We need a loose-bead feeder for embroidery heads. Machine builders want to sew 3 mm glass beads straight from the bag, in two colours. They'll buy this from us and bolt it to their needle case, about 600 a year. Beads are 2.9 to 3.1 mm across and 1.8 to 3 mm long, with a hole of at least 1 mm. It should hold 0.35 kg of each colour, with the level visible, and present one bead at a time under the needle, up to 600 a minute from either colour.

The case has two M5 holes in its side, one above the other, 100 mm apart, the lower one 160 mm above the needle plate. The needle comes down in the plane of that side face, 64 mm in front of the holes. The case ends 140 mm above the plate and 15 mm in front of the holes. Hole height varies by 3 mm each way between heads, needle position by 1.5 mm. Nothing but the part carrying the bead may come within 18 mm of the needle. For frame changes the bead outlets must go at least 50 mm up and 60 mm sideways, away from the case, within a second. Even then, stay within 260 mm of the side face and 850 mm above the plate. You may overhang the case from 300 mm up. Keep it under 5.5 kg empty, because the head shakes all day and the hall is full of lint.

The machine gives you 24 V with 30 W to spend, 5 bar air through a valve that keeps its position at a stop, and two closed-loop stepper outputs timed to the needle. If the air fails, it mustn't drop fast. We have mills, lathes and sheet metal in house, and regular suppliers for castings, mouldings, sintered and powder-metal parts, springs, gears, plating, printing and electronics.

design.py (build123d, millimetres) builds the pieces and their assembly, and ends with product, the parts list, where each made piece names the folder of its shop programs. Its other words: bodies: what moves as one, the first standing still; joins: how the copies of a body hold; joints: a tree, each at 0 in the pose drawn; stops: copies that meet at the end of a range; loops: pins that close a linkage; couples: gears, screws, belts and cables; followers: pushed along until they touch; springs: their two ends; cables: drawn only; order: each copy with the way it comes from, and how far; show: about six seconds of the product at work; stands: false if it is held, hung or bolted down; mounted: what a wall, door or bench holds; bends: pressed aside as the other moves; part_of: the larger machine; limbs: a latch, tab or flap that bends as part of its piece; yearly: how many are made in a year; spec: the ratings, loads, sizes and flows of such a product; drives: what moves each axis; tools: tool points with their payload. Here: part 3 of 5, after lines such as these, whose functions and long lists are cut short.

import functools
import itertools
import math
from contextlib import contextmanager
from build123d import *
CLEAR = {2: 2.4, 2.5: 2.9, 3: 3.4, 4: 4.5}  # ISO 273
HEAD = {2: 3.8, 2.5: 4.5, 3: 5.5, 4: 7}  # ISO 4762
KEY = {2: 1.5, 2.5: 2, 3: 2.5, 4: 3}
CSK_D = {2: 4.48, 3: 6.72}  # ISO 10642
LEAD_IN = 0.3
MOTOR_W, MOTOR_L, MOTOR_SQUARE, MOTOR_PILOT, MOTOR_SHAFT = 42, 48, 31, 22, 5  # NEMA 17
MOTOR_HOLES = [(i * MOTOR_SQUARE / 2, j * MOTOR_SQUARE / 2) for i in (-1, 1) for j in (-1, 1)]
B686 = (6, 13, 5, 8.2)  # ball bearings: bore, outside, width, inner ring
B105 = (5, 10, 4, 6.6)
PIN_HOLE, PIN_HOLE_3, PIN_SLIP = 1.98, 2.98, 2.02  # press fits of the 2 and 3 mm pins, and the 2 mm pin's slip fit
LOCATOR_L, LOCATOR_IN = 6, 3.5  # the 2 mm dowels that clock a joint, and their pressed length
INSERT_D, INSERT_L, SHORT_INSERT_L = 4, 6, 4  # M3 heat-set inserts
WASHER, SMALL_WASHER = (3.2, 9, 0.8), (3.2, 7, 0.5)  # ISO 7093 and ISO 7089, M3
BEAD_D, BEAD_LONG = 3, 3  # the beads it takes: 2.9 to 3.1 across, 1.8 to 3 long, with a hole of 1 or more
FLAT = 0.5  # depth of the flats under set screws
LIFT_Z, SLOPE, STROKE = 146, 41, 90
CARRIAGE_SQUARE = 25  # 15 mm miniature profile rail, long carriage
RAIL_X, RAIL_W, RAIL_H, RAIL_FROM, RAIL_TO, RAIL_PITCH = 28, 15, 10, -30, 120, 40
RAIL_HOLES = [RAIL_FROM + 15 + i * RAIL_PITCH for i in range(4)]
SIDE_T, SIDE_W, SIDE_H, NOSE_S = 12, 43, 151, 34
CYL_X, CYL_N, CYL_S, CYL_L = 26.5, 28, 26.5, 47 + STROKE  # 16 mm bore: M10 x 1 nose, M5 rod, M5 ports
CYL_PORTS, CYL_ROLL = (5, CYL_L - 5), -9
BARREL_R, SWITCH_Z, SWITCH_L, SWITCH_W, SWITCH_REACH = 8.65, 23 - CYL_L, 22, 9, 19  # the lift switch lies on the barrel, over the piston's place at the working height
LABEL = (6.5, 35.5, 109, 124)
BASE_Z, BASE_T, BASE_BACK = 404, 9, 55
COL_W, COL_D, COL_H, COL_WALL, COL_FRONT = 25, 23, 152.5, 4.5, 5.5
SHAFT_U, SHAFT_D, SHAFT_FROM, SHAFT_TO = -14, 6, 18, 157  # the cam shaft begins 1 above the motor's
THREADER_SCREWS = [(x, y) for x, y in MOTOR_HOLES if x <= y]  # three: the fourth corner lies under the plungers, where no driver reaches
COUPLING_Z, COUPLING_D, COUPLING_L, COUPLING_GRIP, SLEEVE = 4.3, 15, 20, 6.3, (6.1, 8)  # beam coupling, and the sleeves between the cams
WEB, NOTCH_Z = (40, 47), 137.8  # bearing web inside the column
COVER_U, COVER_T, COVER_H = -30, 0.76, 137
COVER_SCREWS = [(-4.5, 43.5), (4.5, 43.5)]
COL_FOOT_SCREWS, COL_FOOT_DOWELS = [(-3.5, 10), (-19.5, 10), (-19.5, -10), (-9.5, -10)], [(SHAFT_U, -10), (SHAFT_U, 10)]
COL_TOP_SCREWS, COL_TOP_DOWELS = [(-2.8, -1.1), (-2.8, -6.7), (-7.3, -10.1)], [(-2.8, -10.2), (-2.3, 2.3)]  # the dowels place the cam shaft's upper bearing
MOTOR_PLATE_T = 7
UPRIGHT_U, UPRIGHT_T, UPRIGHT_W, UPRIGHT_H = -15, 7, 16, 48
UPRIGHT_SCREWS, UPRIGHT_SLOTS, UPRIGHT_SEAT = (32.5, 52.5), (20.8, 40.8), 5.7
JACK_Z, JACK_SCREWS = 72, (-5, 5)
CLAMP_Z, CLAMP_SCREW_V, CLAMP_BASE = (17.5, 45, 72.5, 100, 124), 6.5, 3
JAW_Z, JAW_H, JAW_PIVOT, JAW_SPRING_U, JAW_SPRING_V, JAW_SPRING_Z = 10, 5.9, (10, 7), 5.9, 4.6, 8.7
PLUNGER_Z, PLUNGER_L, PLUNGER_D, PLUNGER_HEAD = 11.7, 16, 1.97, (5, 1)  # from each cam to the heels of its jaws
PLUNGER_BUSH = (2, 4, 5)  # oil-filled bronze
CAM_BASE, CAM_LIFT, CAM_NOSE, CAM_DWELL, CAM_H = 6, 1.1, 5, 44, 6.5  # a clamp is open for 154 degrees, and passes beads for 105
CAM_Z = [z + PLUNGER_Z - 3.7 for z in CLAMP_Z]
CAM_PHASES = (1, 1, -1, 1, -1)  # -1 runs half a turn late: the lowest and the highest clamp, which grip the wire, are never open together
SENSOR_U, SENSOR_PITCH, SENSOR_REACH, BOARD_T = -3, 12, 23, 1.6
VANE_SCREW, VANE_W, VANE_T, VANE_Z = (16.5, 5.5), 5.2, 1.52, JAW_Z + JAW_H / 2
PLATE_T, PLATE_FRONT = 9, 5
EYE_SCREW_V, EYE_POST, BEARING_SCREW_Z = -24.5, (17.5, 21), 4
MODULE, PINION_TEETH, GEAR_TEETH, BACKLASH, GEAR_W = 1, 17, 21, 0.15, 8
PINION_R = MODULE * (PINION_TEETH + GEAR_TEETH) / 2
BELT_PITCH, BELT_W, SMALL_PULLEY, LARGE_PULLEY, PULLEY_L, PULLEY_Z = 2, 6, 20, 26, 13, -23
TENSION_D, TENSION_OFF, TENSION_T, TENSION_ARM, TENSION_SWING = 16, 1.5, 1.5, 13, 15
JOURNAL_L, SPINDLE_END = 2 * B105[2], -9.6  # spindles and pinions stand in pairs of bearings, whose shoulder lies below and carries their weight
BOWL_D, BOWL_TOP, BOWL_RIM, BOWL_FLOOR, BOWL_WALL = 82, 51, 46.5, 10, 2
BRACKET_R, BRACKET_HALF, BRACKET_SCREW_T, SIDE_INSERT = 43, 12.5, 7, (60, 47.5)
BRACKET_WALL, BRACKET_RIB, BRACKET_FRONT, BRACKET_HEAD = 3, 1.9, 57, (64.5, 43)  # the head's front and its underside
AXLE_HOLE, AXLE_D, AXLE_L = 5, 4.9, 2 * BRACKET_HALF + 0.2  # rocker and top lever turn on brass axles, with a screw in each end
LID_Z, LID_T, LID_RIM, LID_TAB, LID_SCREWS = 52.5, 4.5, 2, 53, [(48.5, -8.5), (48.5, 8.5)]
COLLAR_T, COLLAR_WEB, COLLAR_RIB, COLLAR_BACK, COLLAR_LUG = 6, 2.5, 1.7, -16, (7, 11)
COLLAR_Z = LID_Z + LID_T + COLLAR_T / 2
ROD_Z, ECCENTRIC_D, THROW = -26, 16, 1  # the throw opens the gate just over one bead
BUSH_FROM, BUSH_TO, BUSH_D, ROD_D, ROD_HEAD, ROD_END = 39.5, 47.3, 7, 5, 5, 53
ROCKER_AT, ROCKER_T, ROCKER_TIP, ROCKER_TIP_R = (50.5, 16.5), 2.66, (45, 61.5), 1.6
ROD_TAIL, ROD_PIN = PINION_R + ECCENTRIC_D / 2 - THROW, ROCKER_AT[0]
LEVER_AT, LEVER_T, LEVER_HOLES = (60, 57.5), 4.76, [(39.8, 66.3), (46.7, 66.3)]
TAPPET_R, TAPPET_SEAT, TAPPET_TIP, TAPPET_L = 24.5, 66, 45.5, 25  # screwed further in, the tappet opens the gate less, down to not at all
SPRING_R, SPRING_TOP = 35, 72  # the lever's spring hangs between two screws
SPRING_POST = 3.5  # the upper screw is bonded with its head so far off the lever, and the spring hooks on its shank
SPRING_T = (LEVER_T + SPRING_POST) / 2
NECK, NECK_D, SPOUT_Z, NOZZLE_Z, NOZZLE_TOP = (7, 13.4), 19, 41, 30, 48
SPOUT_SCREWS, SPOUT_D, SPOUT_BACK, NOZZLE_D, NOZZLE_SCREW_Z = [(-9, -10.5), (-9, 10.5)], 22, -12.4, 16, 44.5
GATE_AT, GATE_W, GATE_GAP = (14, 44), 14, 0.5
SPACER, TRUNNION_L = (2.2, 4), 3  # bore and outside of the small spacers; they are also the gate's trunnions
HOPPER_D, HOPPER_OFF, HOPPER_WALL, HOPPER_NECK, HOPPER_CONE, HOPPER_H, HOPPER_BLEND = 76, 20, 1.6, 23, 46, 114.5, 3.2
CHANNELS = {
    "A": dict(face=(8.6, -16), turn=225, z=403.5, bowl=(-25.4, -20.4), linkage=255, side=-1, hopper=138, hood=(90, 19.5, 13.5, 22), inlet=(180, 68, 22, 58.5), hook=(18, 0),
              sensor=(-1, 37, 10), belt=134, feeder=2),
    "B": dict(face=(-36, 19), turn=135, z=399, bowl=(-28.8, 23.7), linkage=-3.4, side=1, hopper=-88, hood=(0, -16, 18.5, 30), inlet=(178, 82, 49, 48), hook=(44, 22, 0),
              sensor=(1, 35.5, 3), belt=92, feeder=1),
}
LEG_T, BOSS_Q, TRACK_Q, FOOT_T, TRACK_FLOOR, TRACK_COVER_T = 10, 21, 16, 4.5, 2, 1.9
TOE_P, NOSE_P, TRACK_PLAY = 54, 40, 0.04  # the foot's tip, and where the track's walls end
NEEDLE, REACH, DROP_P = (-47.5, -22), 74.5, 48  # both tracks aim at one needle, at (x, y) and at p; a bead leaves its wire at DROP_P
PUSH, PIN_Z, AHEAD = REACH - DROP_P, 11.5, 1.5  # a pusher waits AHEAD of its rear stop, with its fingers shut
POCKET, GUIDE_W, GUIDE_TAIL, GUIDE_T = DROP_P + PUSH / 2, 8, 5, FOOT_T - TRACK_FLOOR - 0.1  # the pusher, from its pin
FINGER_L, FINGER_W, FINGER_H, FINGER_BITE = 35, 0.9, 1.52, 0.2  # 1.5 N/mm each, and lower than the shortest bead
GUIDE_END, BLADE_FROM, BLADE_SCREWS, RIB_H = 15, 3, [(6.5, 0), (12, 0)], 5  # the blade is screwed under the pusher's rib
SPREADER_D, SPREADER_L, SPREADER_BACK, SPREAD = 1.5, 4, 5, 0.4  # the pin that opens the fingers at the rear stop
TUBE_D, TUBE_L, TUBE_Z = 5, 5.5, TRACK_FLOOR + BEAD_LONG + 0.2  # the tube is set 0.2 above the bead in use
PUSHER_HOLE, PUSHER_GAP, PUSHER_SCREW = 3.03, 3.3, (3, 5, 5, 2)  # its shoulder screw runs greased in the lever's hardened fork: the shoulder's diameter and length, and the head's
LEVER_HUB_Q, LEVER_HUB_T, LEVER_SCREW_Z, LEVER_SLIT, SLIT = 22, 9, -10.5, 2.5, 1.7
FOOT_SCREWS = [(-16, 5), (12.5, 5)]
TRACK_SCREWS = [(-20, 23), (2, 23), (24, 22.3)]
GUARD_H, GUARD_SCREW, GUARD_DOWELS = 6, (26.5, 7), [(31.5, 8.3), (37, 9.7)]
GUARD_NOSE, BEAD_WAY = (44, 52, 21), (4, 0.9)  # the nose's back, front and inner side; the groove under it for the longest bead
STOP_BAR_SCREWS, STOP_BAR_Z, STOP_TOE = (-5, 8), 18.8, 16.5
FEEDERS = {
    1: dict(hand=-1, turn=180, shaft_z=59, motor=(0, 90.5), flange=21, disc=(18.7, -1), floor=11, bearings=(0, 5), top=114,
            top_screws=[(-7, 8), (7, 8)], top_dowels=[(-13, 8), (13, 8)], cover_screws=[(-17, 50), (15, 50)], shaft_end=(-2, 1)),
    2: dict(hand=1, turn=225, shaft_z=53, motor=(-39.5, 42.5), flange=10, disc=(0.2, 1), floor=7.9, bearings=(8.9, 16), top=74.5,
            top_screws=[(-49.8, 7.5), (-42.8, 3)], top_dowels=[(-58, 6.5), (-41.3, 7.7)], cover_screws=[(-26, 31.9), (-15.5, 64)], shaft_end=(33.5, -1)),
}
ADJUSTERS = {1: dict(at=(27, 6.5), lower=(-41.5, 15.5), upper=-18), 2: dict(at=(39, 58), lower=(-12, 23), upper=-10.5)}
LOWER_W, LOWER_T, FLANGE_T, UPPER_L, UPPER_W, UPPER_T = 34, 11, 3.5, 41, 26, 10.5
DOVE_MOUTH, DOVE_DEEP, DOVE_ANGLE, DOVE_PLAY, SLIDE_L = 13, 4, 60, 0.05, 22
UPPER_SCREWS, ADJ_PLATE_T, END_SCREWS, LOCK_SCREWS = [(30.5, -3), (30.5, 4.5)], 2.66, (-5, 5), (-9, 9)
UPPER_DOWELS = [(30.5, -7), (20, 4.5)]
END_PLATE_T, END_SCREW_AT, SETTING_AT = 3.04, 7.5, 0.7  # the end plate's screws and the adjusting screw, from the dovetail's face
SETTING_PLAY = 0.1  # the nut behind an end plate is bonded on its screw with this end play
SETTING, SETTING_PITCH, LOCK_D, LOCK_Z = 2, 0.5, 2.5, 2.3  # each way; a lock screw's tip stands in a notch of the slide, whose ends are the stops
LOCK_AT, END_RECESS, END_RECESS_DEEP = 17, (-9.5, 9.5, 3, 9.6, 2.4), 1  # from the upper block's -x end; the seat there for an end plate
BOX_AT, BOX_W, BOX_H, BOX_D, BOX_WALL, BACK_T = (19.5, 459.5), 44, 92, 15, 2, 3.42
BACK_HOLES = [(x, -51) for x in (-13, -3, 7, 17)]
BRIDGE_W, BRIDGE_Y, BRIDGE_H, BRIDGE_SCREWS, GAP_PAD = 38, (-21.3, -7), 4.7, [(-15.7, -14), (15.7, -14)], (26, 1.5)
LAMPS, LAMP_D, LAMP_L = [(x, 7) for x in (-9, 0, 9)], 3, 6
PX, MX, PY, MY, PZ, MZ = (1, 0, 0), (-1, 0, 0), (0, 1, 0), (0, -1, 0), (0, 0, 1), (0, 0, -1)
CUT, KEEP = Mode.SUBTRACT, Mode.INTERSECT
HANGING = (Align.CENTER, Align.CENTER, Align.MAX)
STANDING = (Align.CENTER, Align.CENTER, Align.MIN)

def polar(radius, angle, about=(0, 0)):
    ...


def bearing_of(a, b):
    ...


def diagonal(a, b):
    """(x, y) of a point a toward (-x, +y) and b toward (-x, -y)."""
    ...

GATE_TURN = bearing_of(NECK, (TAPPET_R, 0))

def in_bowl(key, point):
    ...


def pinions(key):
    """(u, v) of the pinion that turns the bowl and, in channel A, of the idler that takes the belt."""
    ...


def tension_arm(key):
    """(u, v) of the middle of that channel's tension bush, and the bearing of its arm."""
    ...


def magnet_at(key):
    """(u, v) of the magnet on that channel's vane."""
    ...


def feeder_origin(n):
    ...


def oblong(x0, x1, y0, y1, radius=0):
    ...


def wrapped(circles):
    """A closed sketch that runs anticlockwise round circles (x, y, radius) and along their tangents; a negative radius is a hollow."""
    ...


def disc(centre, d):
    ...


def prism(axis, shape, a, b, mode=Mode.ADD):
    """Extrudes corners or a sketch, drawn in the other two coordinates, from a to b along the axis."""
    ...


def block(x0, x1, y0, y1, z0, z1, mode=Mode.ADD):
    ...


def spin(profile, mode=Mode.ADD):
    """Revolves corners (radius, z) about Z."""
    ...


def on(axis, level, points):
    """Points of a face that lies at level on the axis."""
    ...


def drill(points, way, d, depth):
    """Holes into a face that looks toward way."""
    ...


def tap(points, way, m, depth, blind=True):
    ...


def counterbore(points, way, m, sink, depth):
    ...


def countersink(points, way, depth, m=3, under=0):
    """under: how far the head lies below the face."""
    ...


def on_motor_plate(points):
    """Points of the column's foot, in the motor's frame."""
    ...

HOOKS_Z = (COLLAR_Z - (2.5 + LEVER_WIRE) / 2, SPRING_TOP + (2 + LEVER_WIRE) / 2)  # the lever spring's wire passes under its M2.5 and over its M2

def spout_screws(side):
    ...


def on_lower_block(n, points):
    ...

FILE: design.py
def make_stop_bar():
    """y from the leg's inner face; its toe backs up the lever. Turned over for the other feeder."""
    with BuildPart() as bar:
        prism("Z", [(-9, 0), (24, 0, 1), (24, 9, 1), (STOP_TOE, 9), (STOP_TOE, 4, 1.7), (-9, 4)], -4, 4)
        counterbore([(p, 4, 0) for p in STOP_BAR_SCREWS], PY, 2.5, 2.6, 4)
    return bar.part


def foot(n):
    h, half = FEEDERS[n]["hand"], (GUIDE_W + TRACK_PLAY) / 2
    flip = lambda corners: [(c[0], h * c[1], *c[2:]) for c in corners]
    with BuildPart() as part:
        prism("Z", flip([(-23, 0, 1), (16, 0, 3), (TOE_P, 12.3, 1), (TOE_P, 19.7, 1), (30, 26, 3), (-23, 26, 1)]), 0, FOOT_T)
        prism("Z", flip(oblong(-20.5, TOE_P, TRACK_Q - half, TRACK_Q + half, 2)), TRACK_FLOOR, FOOT_T, CUT)
        block(NOSE_P, TOE_P, 0, h * 26, TRACK_FLOOR, FOOT_T, CUT)
        drill([(DROP_P - SPREADER_BACK, h * TRACK_Q, TRACK_FLOOR)], PZ, SPREADER_D + 0.05, TRACK_FLOOR)
        countersink(on("Z", 0, flip(FOOT_SCREWS)), MZ, FOOT_T)
        tap(on("Z", FOOT_T, flip([*TRACK_SCREWS, GUARD_SCREW])), PZ, 2, FOOT_T, blind=False)
        drill(on("Z", FOOT_T, flip(GUARD_DOWELS)), PZ, PIN_HOLE, FOOT_T)
    return part.part


def make_foot_1():
    return foot(1)


def make_foot_2():
    return foot(2)


def make_track_cover():
    """Its slot ends the pusher's stroke. Turned over for the other feeder."""
    t = TRACK_COVER_T / 2
    with BuildPart() as cover:
        prism("Z", [(-23, LEG_T + 0.2, 1), (20, LEG_T + 0.2), (38, 12.6, 1), (38, 22, 2), (30, 26, 2), (-23, 26, 1)], -t, t)
        block(-PUSH / 2 - 4, PUSH / 2 + GUIDE_END, TRACK_Q - 3.4, TRACK_Q + 3.4, -t, t, CUT)
        drill(on("Z", t, TRACK_SCREWS), PZ, CLEAR[2], TRACK_COVER_T)
    return cover.part


def guard_bar(n):
    """Keeps the thread off the track; its nose holds the bead tube."""
    h, (back, front, inner), (width, deep) = FEEDERS[n]["hand"], GUARD_NOSE, BEAD_WAY
    flip = lambda corners: [(c[0], h * c[1], *c[2:]) for c in corners]
    with BuildPart() as bar:
        prism("Z", flip([(23.5, 2.9, 1.5), (back, 9.6), (front, 12.4, 2.5), (front, inner, 2.5), (back, inner, 2), (back, 12.2, 2.5), (37.5, 12.2), (22.5, 9.5, 1.5)]), 0, GUARD_H)
        block(back, front, h * TRACK_Q - width / 2, h * TRACK_Q + width / 2, 0, deep, CUT)
        drill([(DROP_P, h * TRACK_Q, GUARD_H)], PZ, TUBE_D, GUARD_H)
        tap([(DROP_P, h * inner, GUARD_H / 2)], (0, h, 0), 2, inner - TRACK_Q, blind=False)
        counterbore(on("Z", GUARD_H, flip([GUARD_SCREW])), PZ, 2, 2, GUARD_H)
        drill(on("Z", GUARD_H, flip(GUARD_DOWELS)), PZ, PIN_SLIP, GUARD_H)
    return bar.part


def make_guard_bar_1():
    return guard_bar(1)


def make_guard_bar_2():
    return guard_bar(2)


def finger():
    """The left spring finger, from its root out along its back and home along its inner side: lip, vee of 120 degrees, and the hump that the spreader pin meets."""
    root, inner, hump, flank = POCKET - FINGER_L, SLIT / 2, SPREADER_D / 2 - SPREAD, math.tan(math.radians(30))
    vee, back = BEAD_D / 2 / math.cos(math.radians(30)) - FINGER_BITE, inner + FINGER_W
    return [(root, back, 1.5), (POCKET - 7, back), (POCKET - 2, 2.5), (POCKET + 1.8, 2.5, 1), (POCKET + 1.8, 1.3), (POCKET + 1, vee - flank), (POCKET, vee, 0.9),
            (POCKET - (vee - hump) / flank, hump), (POCKET - SPREADER_BACK - 0.3, hump), (POCKET - SPREADER_BACK - 1.5, inner), (root, inner, 0.8)]


def make_pusher_blade():
    """In the pusher's frame. It is cut from hardened strip, and two countersunk screws centre it under the pusher.

    At the rear stop the spreader pin opens the fingers, and the lowest bead drops between them. They shut on it within 1 mm, and carry it out while the next bead rides on their backs.
    When the needle is through the bead the pusher goes home, and the needle draws the bead out between the lips with 1 N."""
    half = GUIDE_W / 2 - 0.2
    left = [(BLADE_FROM + 0.2, half, 0.5), (POCKET - FINGER_L, half, 0.5), *finger()]
    with BuildPart() as blade:
        prism("Z", [*left, *[(c[0], -c[1], *c[2:]) for c in left[::-1]]], 0, FINGER_H)
        countersink(on("Z", 0, BLADE_SCREWS), MZ, FINGER_H, 2, 0.1)
    return blade.part


def pusher(width):
    """About the point of the track's floor below its shoulder screw; width: of the guide, whose sides are ground."""
    pin, half = PIN_Z - TRACK_FLOOR, 3.25
    with BuildPart() as part:
        prism("Z", oblong(-GUIDE_TAIL, GUIDE_END, -width / 2, width / 2, 0.5), 0, GUIDE_T)
        block(BLADE_FROM, GUIDE_END, -width, width, 0, FINGER_H, CUT)
        block(-4, GUIDE_END, -half, half, GUIDE_T, RIB_H)
        block(-4, 4, -half, half, RIB_H, pin + 3)
        block(-4, 4, -PUSHER_GAP / 2, PUSHER_GAP / 2, RIB_H, pin + 3, CUT)
        tap(on("Z", RIB_H, BLADE_SCREWS), PZ, 2, RIB_H, blind=False)
        drill([(0, half, pin)], PY, PUSHER_HOLE, half)
        tap([(0, -half, pin)], MY, 2, half, blind=False)
    return part.part


def make_pusher():
    return pusher(GUIDE_W)


def make_bead_tube():
    """Slides in the guard bar, so that only one bead passes under its mouth."""
    r, bore = TUBE_D / 2 - 0.02, BEAD_D / 2 + 0.2
    with BuildPart() as tube:
        spin([(bore, 0), (r - 0.2, 0), (r, 0.2), (r, TUBE_L), (bore + 0.6, TUBE_L), (bore, TUBE_L - 0.6)])
    return tube.part


# ================================================================ bought parts
def socket(z, key, depth):
    prism("Z", [polar(key / math.sqrt(3), 60 * k) for k in range(6)], z - depth, z, CUT)


def shank(m, length):
    return [(0, -length), (0.38 * m, -length), (m / 2, 0.12 * m - length)]


def make_cap_screw(m, length):
    with BuildPart() as screw:
        spin([*shank(m, length), (m / 2, 0), (HEAD[m] / 2, 0), (HEAD[m] / 2, 0.9 * m), (HEAD[m] / 2 - 0.1 * m, m), (0, m)])
        socket(m, KEY[m], 0.55 * m)
    return screw.part


def make_countersunk_screw(m, length):
    with BuildPart() as screw:
        spin([*shank(m, length), (m / 2, (m - CSK_D[m]) / 2), (CSK_D[m] / 2, 0), (0, 0)])
        socket(0, *{2: (1.3, 0.75), 3: (2, 1.3)}[m])
    return screw.part


def make_set_screw(m, length):
    with BuildPart() as screw:
        spin([*shank(m, length), (m / 2, 0), (0, 0)])
        socket(0, m / 2, 1.5)
    return screw.part


def make_dowel(d, length):
    with BuildPart() as dowel:
        Cylinder(d / 2, length, align=STANDING)
        chamfer(dowel.edges().filter_by(GeomType.CIRCLE), 0.2)
    return dowel.part


def make_shoulder_screw():
    """Its shoulder stands on z = 0."""
    d, length, head, high = PUSHER_SCREW
    with BuildPart() as screw:
        spin([*shank(2, 3), (1, 0), (d / 2, 0), (d / 2, length), (head / 2, length), (head / 2, length + high - 0.2), (head / 2 - 0.2, length + high), (0, length + high)])
        socket(length + high, 2, 1.3)
    return screw.part


def ring(bore, outside, length):
    with BuildPart() as part:
        Cylinder(outside / 2, length, align=STANDING)
        Cylinder(bore / 2, length, align=STANDING, mode=CUT)
    return part.part


def ball_row(size, play):
    """The row of balls, which carries the axial load, as one band"""
    _, outside, width, land = size
    return oblong(land / 2, land / 2 + (outside - land) / 4 + play, 0.35 * width - play, 0.65 * width + play)


def make_inner_ring(size, balls=False):
    bore, _, width, land = size
    with BuildPart() as inner:
        add(ring(bore, land, width))
        if balls:
            spin(ball_row(size, 0))
    return inner.part


def make_outer_ring(size, balls=False):
    _, outside, width, land = size
    with BuildPart() as outer:
        add(ring(land + 0.4, outside, width))
        if balls:
            spin(ball_row(size, 0.03), CUT)
    return outer.part


def make_nut(d, flats, height):
    with BuildPart() as nut:
        prism("Z", [polar(flats / math.sqrt(3), 60 * k) for k in range(6)], 0, height)
        drill([(0, 0, height)], PZ, d, height)
    return nut.part


def make_insert(length):
    with BuildPart() as insert:
        Cylinder(INSERT_D / 2, length, align=HANGING)
        drill([(0, 0, 0)], PZ, 3, length)
    return insert.part


def make_light_pipe():
    """Its dome stands on z = 0."""
    with BuildPart() as pipe:
        Cylinder(LAMP_D / 2, LAMP_L - 1, align=HANGING)
        Cylinder(LAMP_D / 2, 1, align=STANDING)
        fillet(pipe.edges().group_by(Axis.Z)[-1], 0.9)
    return pipe.part


def make_clip(groove, outside, thickness):
    with BuildPart() as clip:
        add(ring(groove, outside, thickness))
        block(0, outside, -0.4 * groove, 0.4 * groove, 0, thickness, CUT)
    return clip.part


def make_rail():
    w, waist = RAIL_W / 2, 6.3
    with BuildPart() as rail:
        prism("X", rail_section(w, waist, 0), RAIL_FROM, RAIL_TO)
        counterbore([(s, 0, RAIL_H) for s in RAIL_HOLES], PZ, 3, 4.5, RAIL_H)
    return rail.part


def rail_section(w, waist, play):
    side = [(w + play, 0), (w + play, 4.5), (waist + play, 5.8), (waist + play, 6.8), (w + play, 8), (w + play, RAIL_H - 0.5 + play), (w - 0.5 + play, RAIL_H + play)]
    return side + [(-y, z) for y, z in side[::-1]]


def make_carriage():
    top = RAIL_X - SIDE_T
    with BuildPart() as carriage:
        block(-21.7, 21.7, -16, 16, 4, top)
        prism("X", rail_section(RAIL_W / 2, 6.3, 0.15), -30, 30, CUT)
        drill(on("Z", top, CARRIAGE_HOLES), PZ, 3, 4)
    return carriage.part


def make_carriage_seals():
    with BuildPart() as seals:
        block(-29.4, 29.4, -15.5, 15.5, 3.4, RAIL_X - SIDE_T - 0.6)
        block(-21.7, 21.7, -16, 16, 4, RAIL_X, CUT)
        prism("X", rail_section(RAIL_W / 2, 6.3, 0.15), -30, 30, CUT)
    return seals.part


CARRIAGE_HOLES = [(i * CARRIAGE_SQUARE / 2, j * CARRIAGE_SQUARE / 2) for i in (-1, 1) for j in (-1, 1)]


def make_cylinder():
    """Shoulder on z = 0, rod toward +z, ports toward +x."""
    with BuildPart() as barrel:
        spin([(0, -CYL_L), (9.5, -CYL_L), (10, 0.5 - CYL_L), (10, 10 - CYL_L), (BARREL_R, 10 - CYL_L), (BARREL_R, -10), (10, -10), (10, 0), (5, 0), (5, 8), (2.55, 8), (2.55, -10),
              (7.6, -10), (7.6, 10 - CYL_L), (0, 10 - CYL_L)])
        block(-9, 9, -9, 9, -CYL_L, 8, KEEP)
        drill([(9, 0, -z) for z in CYL_PORTS], PX, 5, 4.5)
    return barrel.part


def make_piston_rod():
    back = 10.5 - CYL_L
    with BuildPart() as rod:
        spin([(0, back), (7.55, back), (7.55, -10 - STROKE), (2.5, -10 - STROKE), (2.5, 28), (0, 28)])
    return rod.part


def make_lift_switch():
    """In the cylinder's frame, about its own middle; its M8 plug looks toward the rod."""
    half, w = SWITCH_L / 2, SWITCH_W / 2
    with BuildPart() as switch:
        prism("Z", [(-w, -SWITCH_REACH, 1), (w, -SWITCH_REACH, 1), (w, -5), (-w, -5)], -half, half)
        prism("Z", disc((0, -14.5), 8), half, half + 9)
        prism("Z", disc((0, 0), 2 * BARREL_R), -half, half, CUT)
    return switch.part


def make_switch_band():
    """Runs round the barrel and the switch."""
    x, y = SWITCH_W / 2 - 1, 1 - SWITCH_REACH
    inside, outside = [wrapped([(0, 0, BARREL_R + t), (-x, y, 1 + t), (x, y, 1 + t)]) for t in (0, 0.4)]
    return tie(inside, outside, (-3, 3, 8, 13))


def make_flow_control():
    with BuildPart() as valve:
        spin([(0, -3.5), (2.5, -3.5), (2.5, 0), (4, 0), (4, 2.5), (3, 2.5), (3, 13), (1.5, 13), (1.5, 22), (3.2, 22), (3.2, 26.5), (0, 26.5)])
        prism("Z", [polar(4.6, 60 * k) for k in range(6)], 13, 16.5)
        prism("Z", [polar(3.5, 60 * k + 30) for k in range(6)], 16.5, 19)
        drill([(0, 0, -3.5)], MZ, 2, 10)
    return valve.part


def make_flow_control_elbow():
    with BuildPart() as elbow:
        prism("Z", disc((0, 0), 10), 2.5, 13)
        prism("X", disc((0, 7.7), 6.5), 0, 8)
        prism("X", disc((0, 7.7), 10), 7, 17)
        prism("X", disc((0, 7.7), 7), 17, 18.5)
        prism("X", disc((0, 7.7), 9.5), 18.5, 19.5)
        drill([(0, 0, 13)], PZ, 6, 11)
        drill([(19.5, 0, 7.7)], PX, 4, 12)
    return elbow.part


def octagon(width, corner):
    a, b = width / 2, width / 2 - corner
    return [(a, -b), (a, b), (b, a), (-b, a), (-a, b), (-a, -b), (-b, -a), (b, -a)]


def motor_front():
    """NEMA 17 face: pilot, shaft bore and four M3."""
    prism("Z", disc((0, 0), MOTOR_PILOT), 0, 2)
    drill([(0, 0, 2)], PZ, MOTOR_SHAFT + 0.2, 22)
    drill(on("Z", 0, MOTOR_HOLES), PZ, 3, 4.5)


def make_threader_motor():
    with BuildPart() as motor:
        prism("Z", octagon(MOTOR_W, 3), -8, 0)
        prism("Z", octagon(MOTOR_W, 6), 9 - MOTOR_L, -8)
        prism("Z", octagon(MOTOR_W, 3), -MOTOR_L, 9 - MOTOR_L)
        block(-8, 8, MOTOR_W / 2, MOTOR_W / 2 + 4, -MOTOR_L, 9 - MOTOR_L)  # socket
        motor_front()
    return motor.part


def make_feed_motor():
    with BuildPart() as motor:
        prism("Z", octagon(MOTOR_W, 3), -7, 0)
        prism("Z", octagon(MOTOR_W, 4), -27, -7)
        prism("Z", octagon(MOTOR_W, 3), -35, -27)
        prism("Z", oblong(-MOTOR_W / 2, MOTOR_W / 2, -MOTOR_W / 2, MOTOR_W / 2, 5), -MOTOR_L, -35)  # encoder cap
        fillet(motor.edges().group_by(Axis.Z)[0], 1.5)
        block(-MOTOR_W / 2 - 3, -MOTOR_W / 2, -7, 7, -44, -28)  # sockets
        motor_front()
    return motor.part


def make_motor_shaft(length, flat=0):
    r = MOTOR_SHAFT / 2
    with BuildPart() as shaft:
        spin([(0, -19.5), (r, -19.5), (r, length - LEAD_IN), (r - LEAD_IN, length), (0, length)])
        if flat:
            block(-r, r, r - FLAT, r, length - flat, length, CUT)
    return shaft.part


def make_coupling():
    """Two slit clamp hubs, and between them the beams, which take up what is left of the shafts' offset. Their bore is relieved, so the motor's shaft stands free in it."""
    r, grip = COUPLING_D / 2, COUPLING_GRIP
    with BuildPart() as coupling:
        spin([(MOTOR_SHAFT / 2, 0), (r, 0), (r, COUPLING_L), (SHAFT_D / 2, COUPLING_L), (SHAFT_D / 2, COUPLING_L - grip), (3.5, COUPLING_L - grip), (3.5, grip), (MOTOR_SHAFT / 2, grip)])
        for z in (0, COUPLING_L - grip):
            block(-r, 0, -0.4, 0.4, z, z + grip, CUT)
        for k in range(4):
            z = grip + k * (COUPLING_L - 2 * grip - 0.4) / 3
            block(-r, r, (-1) ** k * r, (-1) ** k * -4.5, z - 0.1, z + 0.5, CUT)
    return coupling.part


def make_gap_pad():
    with BuildPart() as pad:
        block(-GAP_PAD[0] / 2, GAP_PAD[0] / 2, *BRIDGE_Y, 0, GAP_PAD[1])
    return pad.part


def pulley_radius(count):
    return count * BELT_PITCH / (2 * math.pi) - 0.254


def make_pulley(count, bore):
    r = pulley_radius(count)
    with BuildPart() as pulley:
        spin([(bore / 2, 0), (6.5, 0), (6.5, 5.4), (r + 1.7, 5.4), (r + 1.7, 6), (r, 6), (r, PULLEY_L - 0.6), (r + 1.7, PULLEY_L - 0.6), (r + 1.7, PULLEY_L), (bore / 2, PULLEY_L)])
        drill([(-6.5, 0, 2.7)], MX, 3, 5)
    return pulley.part


def make_belt(key):
    """On the cam shaft's pulley at the origin and the pinion's on +x; its teeth are left out"""
    span = math.dist((SHAFT_U, 0), pinions(key)[-1])
    lean = math.degrees(math.asin((pulley_radius(LARGE_PULLEY) - pulley_radius(SMALL_PULLEY)) / span))
    with BuildPart() as belt:
        for grow, mode in ((0.9, Mode.ADD), (-0.02, CUT)):
            a, b = pulley_radius(SMALL_PULLEY) + grow, pulley_radius(LARGE_PULLEY) + grow
            with BuildSketch():
                with BuildLine():
                    ThreePointArc(polar(a, 90 + lean), (-a, 0), polar(a, -90 - lean))
                    ThreePointArc(polar(b, 90 + lean, (span, 0)), (span + b, 0), polar(b, -90 - lean, (span, 0)))
                    for s in (-1, 1):
                        Line(polar(a, s * (90 + lean)), polar(b, s * (90 + lean), (span, 0)))
                make_face()
            extrude(amount=BELT_W, mode=mode)
    return belt.part


def tie(inside, outside, head):
    with BuildPart() as part:
        prism("Z", outside, -1.25, 1.25)
        block(*head, -2.2, 2.2)
        prism("Z", inside, -3, 3, CUT)
    return part.part


def make_motor_tie(corner):
    return tie(octagon(MOTOR_W, corner), octagon(MOTOR_W + 2, corner + 0.6), (12, 17, MOTOR_W / 2, MOTOR_W / 2 + 4))


def make_plate_tie():
    return tie(oblong(0, SIDE_T, 0, SIDE_W), oblong(-1, SIDE_T + 1, -1, SIDE_W + 1, 1), (-4.5, -0.5, -4, 1))


def make_lead_tie():
    """Through two holes of the back plate and round the five leads; drawn with y off the plate."""
    (x0, _), (x1, _) = BACK_HOLES[:2]
    return tie(oblong(x0 + 0.2, x1 - 0.2, -BACK_T, 5.6), oblong(x0 - 0.8, x1 + 0.8, -BACK_T - 1, 6.6, 1), (x0, x0 + 4.5, 6, 10))


def make_plug(ways):
    """Latching inline plug of 2.5 mm pitch; the leads enter at z = 0."""
    half = 1.25 * ways + 1
    with BuildPart() as plug:
        block(-half, half, -3, 3, 0, 9)
        block(-half - 1, half + 1, -3.6, 3.6, 9, 17)
        block(-2.2, 2.2, 3, 5.5, 4, 15)
        drill([(2.5 * (k - (ways - 1) / 2), 0, 17) for k in range(ways)], PZ, 1.8, 7)
    return plug.part


def make_mated_plug(ways):
    """A plug latched into its receptacle."""
    with BuildPart() as pair:
        add(make_plug(ways))
        block(-1.25 * ways - 1, 1.25 * ways + 1, -3, 3, 10, 27)
    return pair.part


def make_label():
    with BuildPart() as label:
        prism("X", oblong(LABEL[0] + 0.3, LABEL[1] - 0.3, LABEL[2] + 0.3, LABEL[3] - 0.3, 1.8), 0, 1)
    return label.part


# ================================================================ where each copy sits, in the order of assembly
PLACES, SIZED, BODIES, JOINS, OPEN_STEPS, RIDES_ON = {}, {}, {"frame": []}, [], [[]], ["carrier"]
JOINTS, COUPLES, FOLLOWERS, LOOPS, SPRINGS, DRIVES, STOPS, LIMBS = [], [], [], [], [], [], [], []
HERE = Location()


def spot(frame, p):
    return [round(v, 3) for v in (frame * Pos(*p)).position]


def way_of(frame, way):
    return [round(v, 5) + 0.0 for v in (frame * Pos(*way)).position - frame.position]


def facing(frame, p, way, x=None):
    """A place at p of the frame, with its z along way."""
    return frame * Location(Plane(p, z_dir=way, x_dir=x) if x else Plane(p, z_dir=way))


def copy_of(name, place, body=None):
    PLACES.setdefault(name, []).append(place)
    copy = f"{name}-{len(PLACES[name])}"
    BODIES.setdefault(body or RIDES_ON[-1], []).append(copy)
    return copy


def step(copies, frame, way, travel):
    OPEN_STEPS[-1].append({"put": copies, **({"from": way_of(frame, way), "travel": travel} if OPEN_STEPS[-1] else {})})


def put(name, place, way=PZ, travel=25, body=None):
    """Fits one copy, which comes from way in its own frame."""
    copy = copy_of(name, place, body)
    step([copy], place, way, travel)
    return copy


def lay(name, place, how, body=None):
    copy = copy_of(name, place, body)
    OPEN_STEPS[-1].append({"put": [copy], "in_place": how})
    return copy


def fasten(kind, m, length, frame, points, way, body=None):
    """Drives screws whose heads bear at the points and look toward way."""
    name = f"{kind} M{m}x{length}"
    SIZED[name] = {"Cap screw": "ISO4762", "Countersunk screw": "ISO10642", "Set screw": "ISO4026"}[kind] + f" M{m}x{length}"
    copies = [copy_of(name, facing(frame, p, way), body) for p in points]
    step(copies, frame, way, length + 1)
    return copies


screws, sunk_screws, set_screws = (functools.partial(fasten, kind) for kind in ("Cap screw", "Countersunk screw", "Set screw"))


def washed_screws(length, frame, points, way):
    """M3 screws on washers, which spread their load over the polycarbonate."""
    step([copy_of("Small washer M3", facing(frame, p, way)) for p in points], frame, way, 14)
    screws(3, length, frame, [Vector(p) + Vector(way) * SMALL_WASHER[2] for p in points], way)


def dowel(d, length, frame, p, way, tight_in, body=None, how="press"):
    """Fits a pin whose inner end lies at p."""
    name = f"Dowel {d}x{length}"
    SIZED[name] = f"ISO2338 {d}x{length}"
    copy = put(name, facing(frame, p, way), PZ, length + 0.5, body)
    JOINS.append([copy, tight_in, how])
    return copy


def locators(frame, points, way, tight_in):
    """Presses the dowels that clock a joint into a face that looks toward way."""
    for p in points:
        dowel(2, LOCATOR_L, frame, Vector(p) - Vector(way) * LOCATOR_IN, way, tight_in)


def bearing(size, place, way, housing, turns_with, travel=14, body=None):
    """Presses a ball bearing into its housing, and gives its inner ring."""
    outer, inner = copy_of(f"Bearing {size} outer ring", place, body), copy_of(f"Bearing {size} inner ring", place, turns_with)
    step([outer, inner], place, way, travel)
    JOINS.append([outer, housing, "press"])
    return inner


@contextmanager
def aside(name, frame, way, travel, first=()):
    """Builds a group on the bench, then fits it. first: the moves by which it would leave its place before it goes that way."""
    OPEN_STEPS.append([])
    yield
    steps, path = OPEN_STEPS.pop(), [way_of(frame, move) for move in (*first, Vector(way) * travel)]
    OPEN_STEPS[-1].append({"group": name, "steps": steps})
    OPEN_STEPS[-1].append({"put": [f"@{name}"], **({"path": path} if first else {"from": way_of(frame, way), "travel": travel})})


@contextmanager
def riding(body):
    """What is fitted meanwhile moves with this body, unless it names another."""
    RIDES_ON.append(body)
    yield
    RIDES_ON.pop()


def joint(name, kind, frame, p, axis, span=None, base=None, **words):
    JOINTS.append({"name": name, "type": kind, "on": base or RIDES_ON[-1], "moves": name, "at": spot(frame, p), "axis": way_of(frame, axis),
                   **({"range": span} if span else {}), **words})


def follow(name, copy, leader, toward):
    FOLLOWERS.append({"joint": name, "between": [copy, leader], "toward": toward})


def spring(name, frame, a, b, bodies, way, travel, x=None):
    copy = copy_of(name, facing(frame, a, Vector(b) - Vector(a), x), bodies[0])
    step([copy], frame, way, travel)
    SPRINGS.append({"copy": copy, "from": [bodies[0], spot(frame, a)], "to": [bodies[1], spot(frame, b)]})


def motor(name, place, way, travel, turns_with):
    pair = [copy_of(name, place), copy_of(f"{name} shaft", place, turns_with)]
    step(pair, place, way, travel)
    return pair


LIFT = Pos(0, 0, LIFT_Z)
COLUMN = {key: Pos(*diagonal(*c["face"]), c["z"]) * Rot(0, 0, c["turn"]) for key, c in CHANNELS.items()}
BOWL = {key: COLUMN[key] * Pos(*c["bowl"], COL_H + PLATE_T) * Rot(0, 0, c["linkage"]) for key, c in CHANNELS.items()}
FEEDER = {n: Pos(*feeder_origin(n), 0) * Rot(0, 0, f["turn"]) for n, f in FEEDERS.items()}
BOX = facing(HERE, (BOX_AT[0], BASE_BACK + BACK_T, BOX_AT[1]), PY, MX)
THREADER_MOTOR = {key: COLUMN[key] * Pos(SHAFT_U, 0, -MOTOR_PLATE_T) * Rot(0, 0, turn) for key, turn in (("A", 45), ("B", 225))}
FEED_MOTOR = {n: facing(FEEDER[n], (f["motor"][0], f["hand"] * f["flange"], f["motor"][1]), (0, -f["hand"], 0), PX) for n, f in FEEDERS.items()}
SENSOR = {key: facing(COLUMN[key], (SENSOR_U, side * (COL_W / 2 + gap + BOARD_T), z), (0, -side, 0), PX) for key, (side, z, gap) in ((k, c["sensor"]) for k, c in CHANNELS.items())}


def build_plunger(key, k, column):
    """Its bush goes in from the clamp face, the plunger from inside."""
    unit, name, tail = COLUMN[key] * Pos(0, 0, CLAMP_Z[k] + PLUNGER_Z), f"plunger {key}{k + 1}", (SHAFT_U + CAM_BASE, 0, 0)
    JOINS.append([put("Plunger bush", facing(unit, (-PLUNGER_BUSH[2], 0, 0), PX), PZ, 8), column, "press"])
    joint(name, "slide", unit, tail, PX, [0, CAM_LIFT])
    return put("Plunger", facing(unit, tail, PX), MZ, 40, name)


def build_clamp(key, k, cam, pin):
    unit, tag = COLUMN[key] * Pos(0, 0, CLAMP_Z[k]), f"{key}{k + 1}"
    body = put("Clamp body", unit, PX)
    screws(2.5, 8, unit, [(CLAMP_BASE, s * CLAMP_SCREW_V, 0) for s in (-1, 1)], PX)
    follow(f"plunger {tag}", pin, cam, -1)
    names = [f"jaw {tag} left", f"jaw {tag} right"]
    for s, name in zip((1, -1), names):
        pivot = (JAW_PIVOT[0], s * JAW_PIVOT[1], JAW_Z)
        part = put({0: "Feeler jaw", len(CLAMP_Z) - 1: "Grip jaw"}.get(k, "Finger jaw"), facing(unit, pivot, (0, 0, s), PX), PY, 12, name)
        dowel(2, 10, unit, (*pivot[:2], JAW_Z - 4.6), PZ, body)
        joint(name, "hinge", unit, pivot, (0, 0, s), [0, 9])
        follow(name, part, pin, -1)
        STOPS.append({"joint": name, "at": 0, "between": [part, f"Wire {key}-1"]})
        if s == 1:
            ends = [(JAW_SPRING_U, v, JAW_SPRING_Z) for v in (JAW_SPRING_V, -JAW_SPRING_V)]
            spring("Jaw spring", unit, *ends, names, MY, 16)
    if k == 0:
        side = CHANNELS[key]["sensor"][0]
        name, top = names[side < 0], unit * Pos(0, 0, VANE_Z)
        arm = put(f"Vane {key}", top, PZ, 8, name)
        screws(2, 6, top, [(VANE_SCREW[0], side * VANE_SCREW[1], VANE_T)], PZ, name)
        JOINS.append([put("Magnet", top * Pos(*magnet_at(key), 0), PZ, 4, name), arm, "glue"])


def build_cam(key, k):
    """The lowest is slid up the shaft from the column's foot, the others down it."""
    s = CAM_PHASES[k]
    place = facing(COLUMN[key], (SHAFT_U, 0, CAM_Z[k] + (1 - s) * CAM_H / 2), (0, 0, s), PX)
    return put("Cam", place, *(((0, 0, s), SHAFT_TO - CAM_Z[k] + 2) if k else (MZ, WEB[0])), f"threader {key}")


def sleeves():
    """Foot and length of the sleeve over each cam but the last, and of the one over the web's bearing, from below."""
    gaps = [(CAM_Z[0] + CAM_H, WEB[0]), (WEB[0] + B686[2], CAM_Z[1]), *[(a + CAM_H, b) for a, b in zip(CAM_Z[1:], CAM_Z[2:])]]
    return [(a, round(b - a, 1)) for a, b in gaps]


def build_sleeve(key, k):
    z, length = sleeves()[k]
    put(f"Cam sleeve {length:g}", COLUMN[key] * Pos(SHAFT_U, 0, z), *((PZ, SHAFT_TO - z + 2) if k else (MZ, WEB[0] + 2)), f"threader {key}")


def set_pulley(bore, place, body):
    set_screws(3, 4, place, [(FLAT - bore / 2 - 4, 0, 2.7)], MX, body)


def build_journal(name, place, bore, housing, body):
    """A pinion or spindle in its two bearings, with its clip. bore: the seat's place, with the clip's way on -x."""
    rings = [bearing("MR105", bore * Pos(0, 0, -B105[2] * i), PZ, housing, body) for i in (2, 1)]
    copy = put(name, place, PZ, 32, body)
    put("Clip 3.2", bore * Pos(0, 0, -JOURNAL_L - 0.62), MX, 5.5, body)
    JOINS.extend([inner, copy, "press"] for inner in rings)
    joint(body, "hinge", place, (0, 0, 0), PZ)
    return copy

def build_bowl_drive(key, shaft):
    c, column, bowl = CHANNELS[key], COLUMN[key], BOWL[key]
    deck, first = column * Pos(0, 0, COL_H), bowl * Pos(PINION_R, 0, 0)
    belted, belted_body = first, f"pinion {key}"
    if key == "A":
        tooth, toward = 360 / PINION_TEETH, bearing_of(*pinions(key)) - c["linkage"]
        belted, belted_body = bowl * Pos(*in_bowl(key, pinions(key)[1]), 0) * Rot(0, 0, toward + 180 - tooth / 2 + toward % tooth), f"idler {key}"
    small_at, large_at = deck * Pos(SHAFT_U, 0, PLATE_T + PULLEY_Z), belted * Pos(0, 0, PULLEY_Z)
    middle, arm = tension_arm(key)
    tension = deck * Pos(*middle, PLATE_T) * Rot(0, 0, arm)
    in_bush = tension * Pos(0, -TENSION_OFF, 0) * Rot(0, 0, -90)
    # The endless belt is slipped over both pulleys while they are loose, and the three go on together. The plate goes down with its tension bush
    # swung slack; then the arm is turned until the belt is taut, and its screw is tightened.
    with aside(f"belt drive {key}", column, PZ, 22):
        small_pulley = put(f"Pulley {SMALL_PULLEY}", small_at, body=f"threader {key}")
        large_pulley = put(f"Pulley {LARGE_PULLEY}", large_at, PZ, 15, belted_body)
        belt = lay(f"Belt {key}", small_at * Pos(0, 0, 6.2) * Rot(0, 0, bearing_of((SHAFT_U, 0), pinions(key)[-1])), "wound")
    set_pulley(SHAFT_D, small_at, f"threader {key}")
    with aside(f"bowl drive {key}", column, PZ, 40):
        plate = put(f"Bowl plate {key}", deck)
        JOINS.append([bearing("686", deck * Pos(SHAFT_U, 0, 0), MZ, plate, f"threader {key}"), shaft, "press"])
        bush = put("Tension bush", tension, PZ, 12)
        spindle = build_journal("Bowl spindle", bowl, bowl, plate, f"bowl {key}")
        driver = build_journal("Pinion", first, *((first, plate) if key == "A" else (in_bush, bush)), f"pinion {key}")
        if key == "A":
            idler = build_journal("Idler pinion", belted, in_bush, bush, belted_body)
        else:
            set_screws(3, 4, deck, [(c["bowl"][0], c["bowl"][1] + B105[1] / 2 + 4, BEARING_SCREW_Z)], PY)
    screws(2.5, 12, deck, on("Z", PLATE_T - 2.8, COL_TOP_SCREWS), PZ)
    set_pulley(B105[0], large_at, belted_body)
    screws(2.5, 8, tension, [(TENSION_ARM, 0, TENSION_T)], PZ)
    eccentric = put("Eccentric", first * Pos(0, 0, ROD_Z - 3.4), MZ, 10, f"pinion {key}")
    set_screws(3, 6, first, [(FLAT - B105[0] / 2 - 6, 0, ROD_Z - 0.4)], MX, f"pinion {key}")
    gear = put("Bowl gear", bowl, PZ, 15, f"bowl {key}")
    put("Bowl", bowl, PZ, 15, f"bowl {key}")
    put("Washer M3", bowl * Pos(0, 0, BOWL_FLOOR + BOWL_WALL), PZ, 45, f"bowl {key}")
    screws(3, 6, bowl, [(0, 0, BOWL_FLOOR + BOWL_WALL + WASHER[2])], PZ, f"bowl {key}")
    COUPLES.append({"follows": belted_body, "drive": f"threader {key}", "between": [large_pulley, small_pulley], "belt": belt})
    if key == "A":
        COUPLES.append({"follows": f"pinion {key}", "drive": belted_body, "ratio": -1, "between": [driver, idler]})
    COUPLES.append({"follows": f"bowl {key}", "drive": f"pinion {key}", "ratio": -PINION_TEETH / GEAR_TEETH, "between": [gear, driver]})
    return eccentric


def build_pivot(bowl, at):
    r, z = at
    put("Pivot axle", facing(bowl, (r, -AXLE_L / 2, z), PY), PZ, AXLE_L + 1)
    for s in (-1, 1):
        washed_screws(6, bowl, [(r, s * AXLE_L / 2, z)], (0, s, 0))


def build_gate_linkage(key, eccentric):
    c, bowl, side = CHANNELS[key], BOWL[key], CHANNELS[key]["side"]
    rod_name, rocker_name, lever_name, gate_name = (f"{part} {key}" for part in ("push rod", "rocker", "top lever", "gate"))
    tail, sideways = (ROD_TAIL, 0, ROD_Z), (0, side, 0)
    with aside(f"linkage {key}", bowl, PX, 35):
        bracket = put("Linkage bracket", bowl)
        JOINS.extend([put("Insert M3", bowl * Pos(*p, LID_Z), PZ, 8), bracket, "press"] for p in LID_SCREWS)
        JOINS.extend([put("Short insert M3", facing(bowl, (SIDE_INSERT[0], s * BRACKET_HALF, SIDE_INSERT[1]), (0, s, 0)), PZ, 8), bracket, "press"] for s in (-1, 1))
        JOINS.append([put("Rod bush", facing(bowl, (BUSH_FROM, 0, ROD_Z), PX), MZ, 8), bracket, "press"])
        spring("Rod spring", bowl, (BUSH_FROM, 0, ROD_Z), (tail[0] + ROD_HEAD, 0, ROD_Z), ["carrier", rod_name], MX, 10)
        rod = put("Push rod", facing(bowl, tail, PX, PZ), MZ, 30, rod_name)
        rocker = put("Rocker", bowl, PX, 25, rocker_name)
        build_pivot(bowl, ROCKER_AT)
        dowel(2, 6, bowl, (ROD_PIN, -3, ROD_Z), PY, rod, rod_name)
    washed_screws(10, bowl, [(BRACKET_R + BRACKET_WALL, s * BRACKET_SCREW_T, -PLATE_T / 2) for s in (-1, 1)], PX)
    neck = bowl * Pos(NECK[0], side * NECK[1], 0) * Rot(0, 0, side * GATE_TURN)
    with aside(f"lid {key}", bowl, PZ, 40):
        put("Spout", neck)
        put("Nozzle", neck, MZ, 10)
        set_screws(2.5, 5, neck, [(0.04 - NOZZLE_D / 2 - 5, 0, NOZZLE_SCREW_Z)], MX)
        gate = put("Gate", neck, PX, 30, gate_name)
        for s in (-1, 1):
            trunnion = facing(neck, (GATE_AT[0], s * GATE_W / 2, GATE_AT[1]), (0, s, 0))
            put(f"Spacer {TRUNNION_L}", trunnion, PZ, 5, gate_name)
            screws(2, 8, trunnion, [(0, 0, TRUNNION_L)], PZ, gate_name)
        put(f"Lid {key}", bowl * Pos(0, 0, LID_Z))
        put("Collar", facing(bowl, (0, 0, COLLAR_Z), (0, 0, side), PX), (0, 0, side))
        screws(2.5, 16, bowl, on("Z", COLLAR_Z + COLLAR_T / 2, spout_screws(side)), PZ)
        screws(2.5, 10, bowl, [(SPRING_R, side * COLLAR_LUG[1], COLLAR_Z)], sideways)
    step([copy_of("Washer M3", bowl * Pos(*p, LID_Z + LID_T)) for p in LID_SCREWS], bowl, PZ, 10)
    screws(3, 12, bowl, on("Z", LID_Z + LID_T + WASHER[2], LID_SCREWS), PZ)
    with aside(f"top lever {key}", bowl, PZ, 25):
        lever = put("Top lever", bowl, body=lever_name)
        post = facing(bowl, (SPRING_R, side * LEVER_T / 2, SPRING_TOP), sideways)
        JOINS.append([*screws(2, 8, post, [(0, 0, SPRING_POST)], PZ, lever_name), lever, "glue"])
        tappet, = set_screws(2.5, TAPPET_L, bowl, [(TAPPET_R, 0, TAPPET_TIP + TAPPET_L)], PZ, lever_name)
        put("Nut M2.5", bowl * Pos(TAPPET_R, 0, TAPPET_SEAT) * Rot(0, 0, 30), PZ, 7, lever_name)
    build_pivot(bowl, LEVER_AT)
    spring("Lever spring", bowl, *[(SPRING_R, side * SPRING_T, z) for z in HOOKS_Z], ["carrier", lever_name], MX, 4, PX)
    joint(rod_name, "slide", bowl, tail, PX, [0, 2 * THROW])
    joint(rocker_name, "hinge", bowl, (ROCKER_AT[0], 0, ROCKER_AT[1]), MY, [0, 3])
    joint(lever_name, "hinge", bowl, (LEVER_AT[0], 0, LEVER_AT[1]), PY, [0, 5])
    joint(gate_name, "hinge", neck, (GATE_AT[0], 0, GATE_AT[1]), MY, [0, 18])
    follow(rod_name, rod, eccentric, -1)
    follow(rocker_name, rocker, rod, -1)
    follow(lever_name, lever, rocker, -1)
    follow(gate_name, gate, tappet, 1)
    hopper_at = bowl * Pos(NECK[0], side * NECK[1], NOZZLE_TOP) * Rot(0, 0, c["hopper"])
    hopper = put("Hopper", hopper_at)
    set_screws(3, 6, neck, [(-NECK_D / 2 - 5.98, 0, COLLAR_Z)], MX)
    JOINS.append([put("Hopper cap", hopper_at * Pos(HOPPER_OFF, 0, HOPPER_H)), hopper, "press"])


def build_threader(key):
    column, name, axis = COLUMN[key], f"threader {key}", COLUMN[key] * Pos(SHAFT_U, 0, 0)
    with aside(name, column, MX, 70, first=[(-18, 0, 0), (0, 12, 0)]):  # the vane goes round the upright
        body = put("Column", column)
        inner = bearing("686", axis * Pos(0, 0, WEB[0]), MZ, body, name, 50)
        locators(column, on("Z", 0, COL_FOOT_DOWELS), MZ, body)
        locators(column, on("Z", COL_H, COL_TOP_DOWELS), PZ, body)
        pins = [build_plunger(key, k, body) for k in range(len(CLAMP_Z))]
        shaft = put("Cam shaft", axis, PZ, SHAFT_TO - SHAFT_FROM, name)  # against an anvil in the column's open foot
        build_sleeve(key, 0)
        cams = [build_cam(key, 0)]
        put("Clip 4", axis * Pos(0, 0, CAM_Z[0] - 0.7), MX, 20, name)
        for k in range(1, len(CLAMP_Z)):
            build_sleeve(key, k)
            cams.append(build_cam(key, k))
        set_screws(2.5, 3, axis, [(FLAT - SHAFT_D / 2 - 3, 0, z + CAM_H / 2) for z in CAM_Z], MX, name)
        plate = axis * Pos(0, 0, -MOTOR_PLATE_T) * Rot(0, 0, 45)
        put("Motor plate", plate, MZ)
        screws(2.5, 8, plate, on("Z", 4.7, on_motor_plate(COL_FOOT_SCREWS)), MZ)
        with aside(f"motor {key}", column, MZ, 35):
            pair = motor("Threader motor", THREADER_MOTOR[key], MZ, 20, name)
            coupling = put("Coupling", axis * Pos(0, 0, COUPLING_Z), PZ, 15, name)
        sunk_screws(3, 10, plate, on("Z", MOTOR_PLATE_T, THREADER_SCREWS), PZ)
        JOINS.extend([[inner, shaft, "press"], [coupling, shaft, "clamp"], [coupling, pair[1], "clamp"],
                      [lay("Threader motor tie", THREADER_MOTOR[key] * Pos(0, 0, -23) * Rot(0, 0, 90), "tied"), pair[0], "tie"]])
        joint(name, "hinge", axis, (0, 0, 0), PZ)
        DRIVES.append({"joint": name, "by": pair, "rated": 0.25, "peak": 0.45, "speed": 1900, "brake": False})
        for k, (cam, pin) in enumerate(zip(cams, pins)):
            build_clamp(key, k, cam, pin)
        jack = column * Pos(UPRIGHT_U, -COL_W / 2, JACK_Z)
        put("Jack block", jack, MY)
        screws(2, 12, jack, [(du, -7.7, 0) for du in JACK_SCREWS], MY)
        set_screws(3, 16, column, [(UPRIGHT_U, -COL_W / 2 - UPRIGHT_T / 2, BASE_Z + BASE_T + UPRIGHT_H - CHANNELS[key]["z"] + 16)], PZ)
        build_gate_linkage(key, build_bowl_drive(key, shaft))
        put("Column cover", column, MX)
        screws(2.5, 5, column, on("X", COVER_U, COVER_SCREWS), MX)
        put("Wire eye", column * Pos(0, 0, COL_H), PX)
        washed_screws(25, column, [(EYE_POST[1], EYE_SCREW_V, COL_H + PLATE_T / 2)], PX)
    screws(4, 10, column, [(UPRIGHT_U, -COL_W / 2 - UPRIGHT_SEAT, z) for z in UPRIGHT_SCREWS], MY)
    gap, holes = CHANNELS[key]["sensor"][2], [(0, 0), (0, -SENSOR_PITCH)]
    step([copy_of(f"Spacer {gap}", SENSOR[key] * Pos(*p, BOARD_T)) for p in holes], SENSOR[key], MZ, 12)
    put("Sensor board", SENSOR[key], MZ, 12)
    screws(2, 16 if gap > 5 else 8, SENSOR[key], on("Z", 0, holes), MZ)


def build_lock(place, wall, length):
    """wall: from the block's side to the dovetail's middle."""
    put("Lock plate", place, PZ, 10)
    screws(2.5, 6, place, [(x, 7.3, ADJ_PLATE_T) for x in LOCK_SCREWS], PZ)
    return screws(LOCK_D, length, place, [(0, LOCK_Z, length - wall + DOVE_MOUTH / 2)], PZ)[0]


def build_setting(name, place, reach):
    """An adjusting screw, captive in its end plate, which lies reach from the slide."""
    length, turns = next(size for size in (16, 20, 30) if size > reach + END_PLATE_T + SETTING + 2.5), 360 * SETTING / SETTING_PITCH
    with aside(name, place, PZ, length):
        put("End plate", place)
        screw, = screws(3, length, place, [(0, SETTING_AT, END_PLATE_T)], PZ, name)
        JOINS.append([put("Nut M3", place * Pos(0, SETTING_AT, -1.5 - SETTING_PLAY), MZ, length, name), screw, "glue"])
    screws(2.5, 6, place, [(x, END_SCREW_AT, END_PLATE_T) for x in END_SCREWS], PZ)
    joint(name, "hinge", place, (0, SETTING_AT, 0), PZ, [-turns, turns])
    return screw


def build_adjuster(n):
    """Two crossed slides aim a feeder at the needle. It is set with the lock screws snug, so that each slide already lies on the flank against which it is locked."""
    a, feeder, cross = ADJUSTERS[n], f"feeder {n}", f"cross slide {n}"
    lower = Pos(*a["at"], FEEDERS[n]["top"])
    upper = lower * Pos(a["upper"], 0, LOWER_T + FLANGE_T)
    put(f"Lower block {n}", lower)
    screws(3, 10, lower, on("Z", 3.3, on_lower_block(n, FEEDERS[n]["top_screws"])), PZ)
    slide = put("Cross slide", lower * Pos(0, 0, LOWER_T), PY, 35, cross)
    with riding("carrier"):
        locators(upper, on("Z", UPPER_T, UPPER_DOWELS), PZ, put("Upper block", upper, PX, 35))
        upper_lock = build_lock(facing(upper, (LOCK_AT, UPPER_W - 14.5, 0), PY, MX), UPPER_W - 14.5, 8)
        upper_screw = build_setting(f"upper screw {n}", facing(upper, (UPPER_L, 0, 0), PX, PY), UPPER_L + a["upper"] - SLIDE_L / 2)
        joint(cross, "slide", lower, (0, 0, LOWER_T + FLANGE_T), PX, [-SETTING, SETTING], holds_by=[upper_lock, slide])
    lower_lock = build_lock(facing(lower, (LOWER_W / 2, 0, LOWER_T), PX, MY), LOWER_W / 2, 14)
    joint(feeder, "slide", lower, (0, 0, LOWER_T), PY, [-SETTING, SETTING], cross, holds_by=[lower_lock, slide])
    lower_screw = build_setting(f"lower screw {n}", facing(lower, (0, a["lower"][1], LOWER_T), PY, PX), a["lower"][1] - SLIDE_L / 2)
    for name, driver, lock, screw, hand in ((cross, f"upper screw {n}", upper_lock, upper_screw, -1), (feeder, f"lower screw {n}", lower_lock, lower_screw, 1)):
        COUPLES.append({"follows": name, "drive": driver, "ratio": hand * SETTING_PITCH / 360, "between": [slide, screw]})
        STOPS.extend({"joint": name, "at": end, "between": [lock, slide]} for end in (-SETTING, SETTING))


def build_foot(n, pusher_name):
    frame, h = FEEDER[n], FEEDERS[n]["hand"]
    flip = lambda z, points: [(p, h * q, z) for p, q in points]
    sole = put(f"Foot {n}", frame)
    spreader = put("Spreader pin", frame * Pos(DROP_P - SPREADER_BACK, h * TRACK_Q, 0.1), PZ, 6)
    JOINS.append([spreader, sole, "glue"])
    for p in flip(FOOT_T - LOCATOR_IN, GUARD_DOWELS):
        dowel(2, LOCATOR_L, frame, p, PZ, sole)
    place = frame * Pos(AHEAD - PUSH / 2, h * TRACK_Q, TRACK_FLOOR)
    with aside(pusher_name, place, PZ, 25):
        slide = put("Pusher", place, body=pusher_name)
        blade = put("Pusher blade", place, MZ, 4, pusher_name)
        sunk_screws(2, 5, place, on("Z", 0.1, BLADE_SCREWS), MZ, pusher_name)
    cover = put("Track cover", facing(frame, (0, 0, FOOT_T + TRACK_COVER_T / 2), (0, 0, h), PX), (0, 0, h))
    put("Shoulder screw", facing(place, (0, -PUSHER_GAP / 2, PIN_Z - TRACK_FLOOR), PY), PZ, 9, pusher_name)
    screws(2, 6, frame, flip(FOOT_T + TRACK_COVER_T, TRACK_SCREWS), PZ)
    put(f"Guard bar {n}", frame * Pos(0, 0, FOOT_T))
    screws(2, 8, frame, flip(FOOT_T + GUARD_H - 2, [GUARD_SCREW]), PZ)
    put("Bead tube", frame * Pos(DROP_P, h * TRACK_Q, TUBE_Z))
    set_screws(2, 3, frame, flip(FOOT_T + GUARD_H / 2, [(DROP_P, TRACK_Q + TUBE_D / 2 - 0.02 + 3)]), (0, h, 0))
    root = POCKET - FINGER_L + 1.6
    for side, s in (("left", 1), ("right", -1)):
        name = f"finger {n} {side}"
        LIMBS.append({"name": name, "of": blade, "box": [[root, min(0, 4 * s), -1], [POCKET + 3, max(0, 4 * s), GUIDE_T]],
                      "at": spot(place, (root, s * (SLIT + FINGER_W) / 2, FINGER_H / 2)), "axis": [0, 0, s], "range": [0, 1.2]})
        follow(name, name, spreader, -1)
    STOPS.extend({"joint": pusher_name, "at": end - AHEAD, "between": [slide, cover]} for end in (0, PUSH))
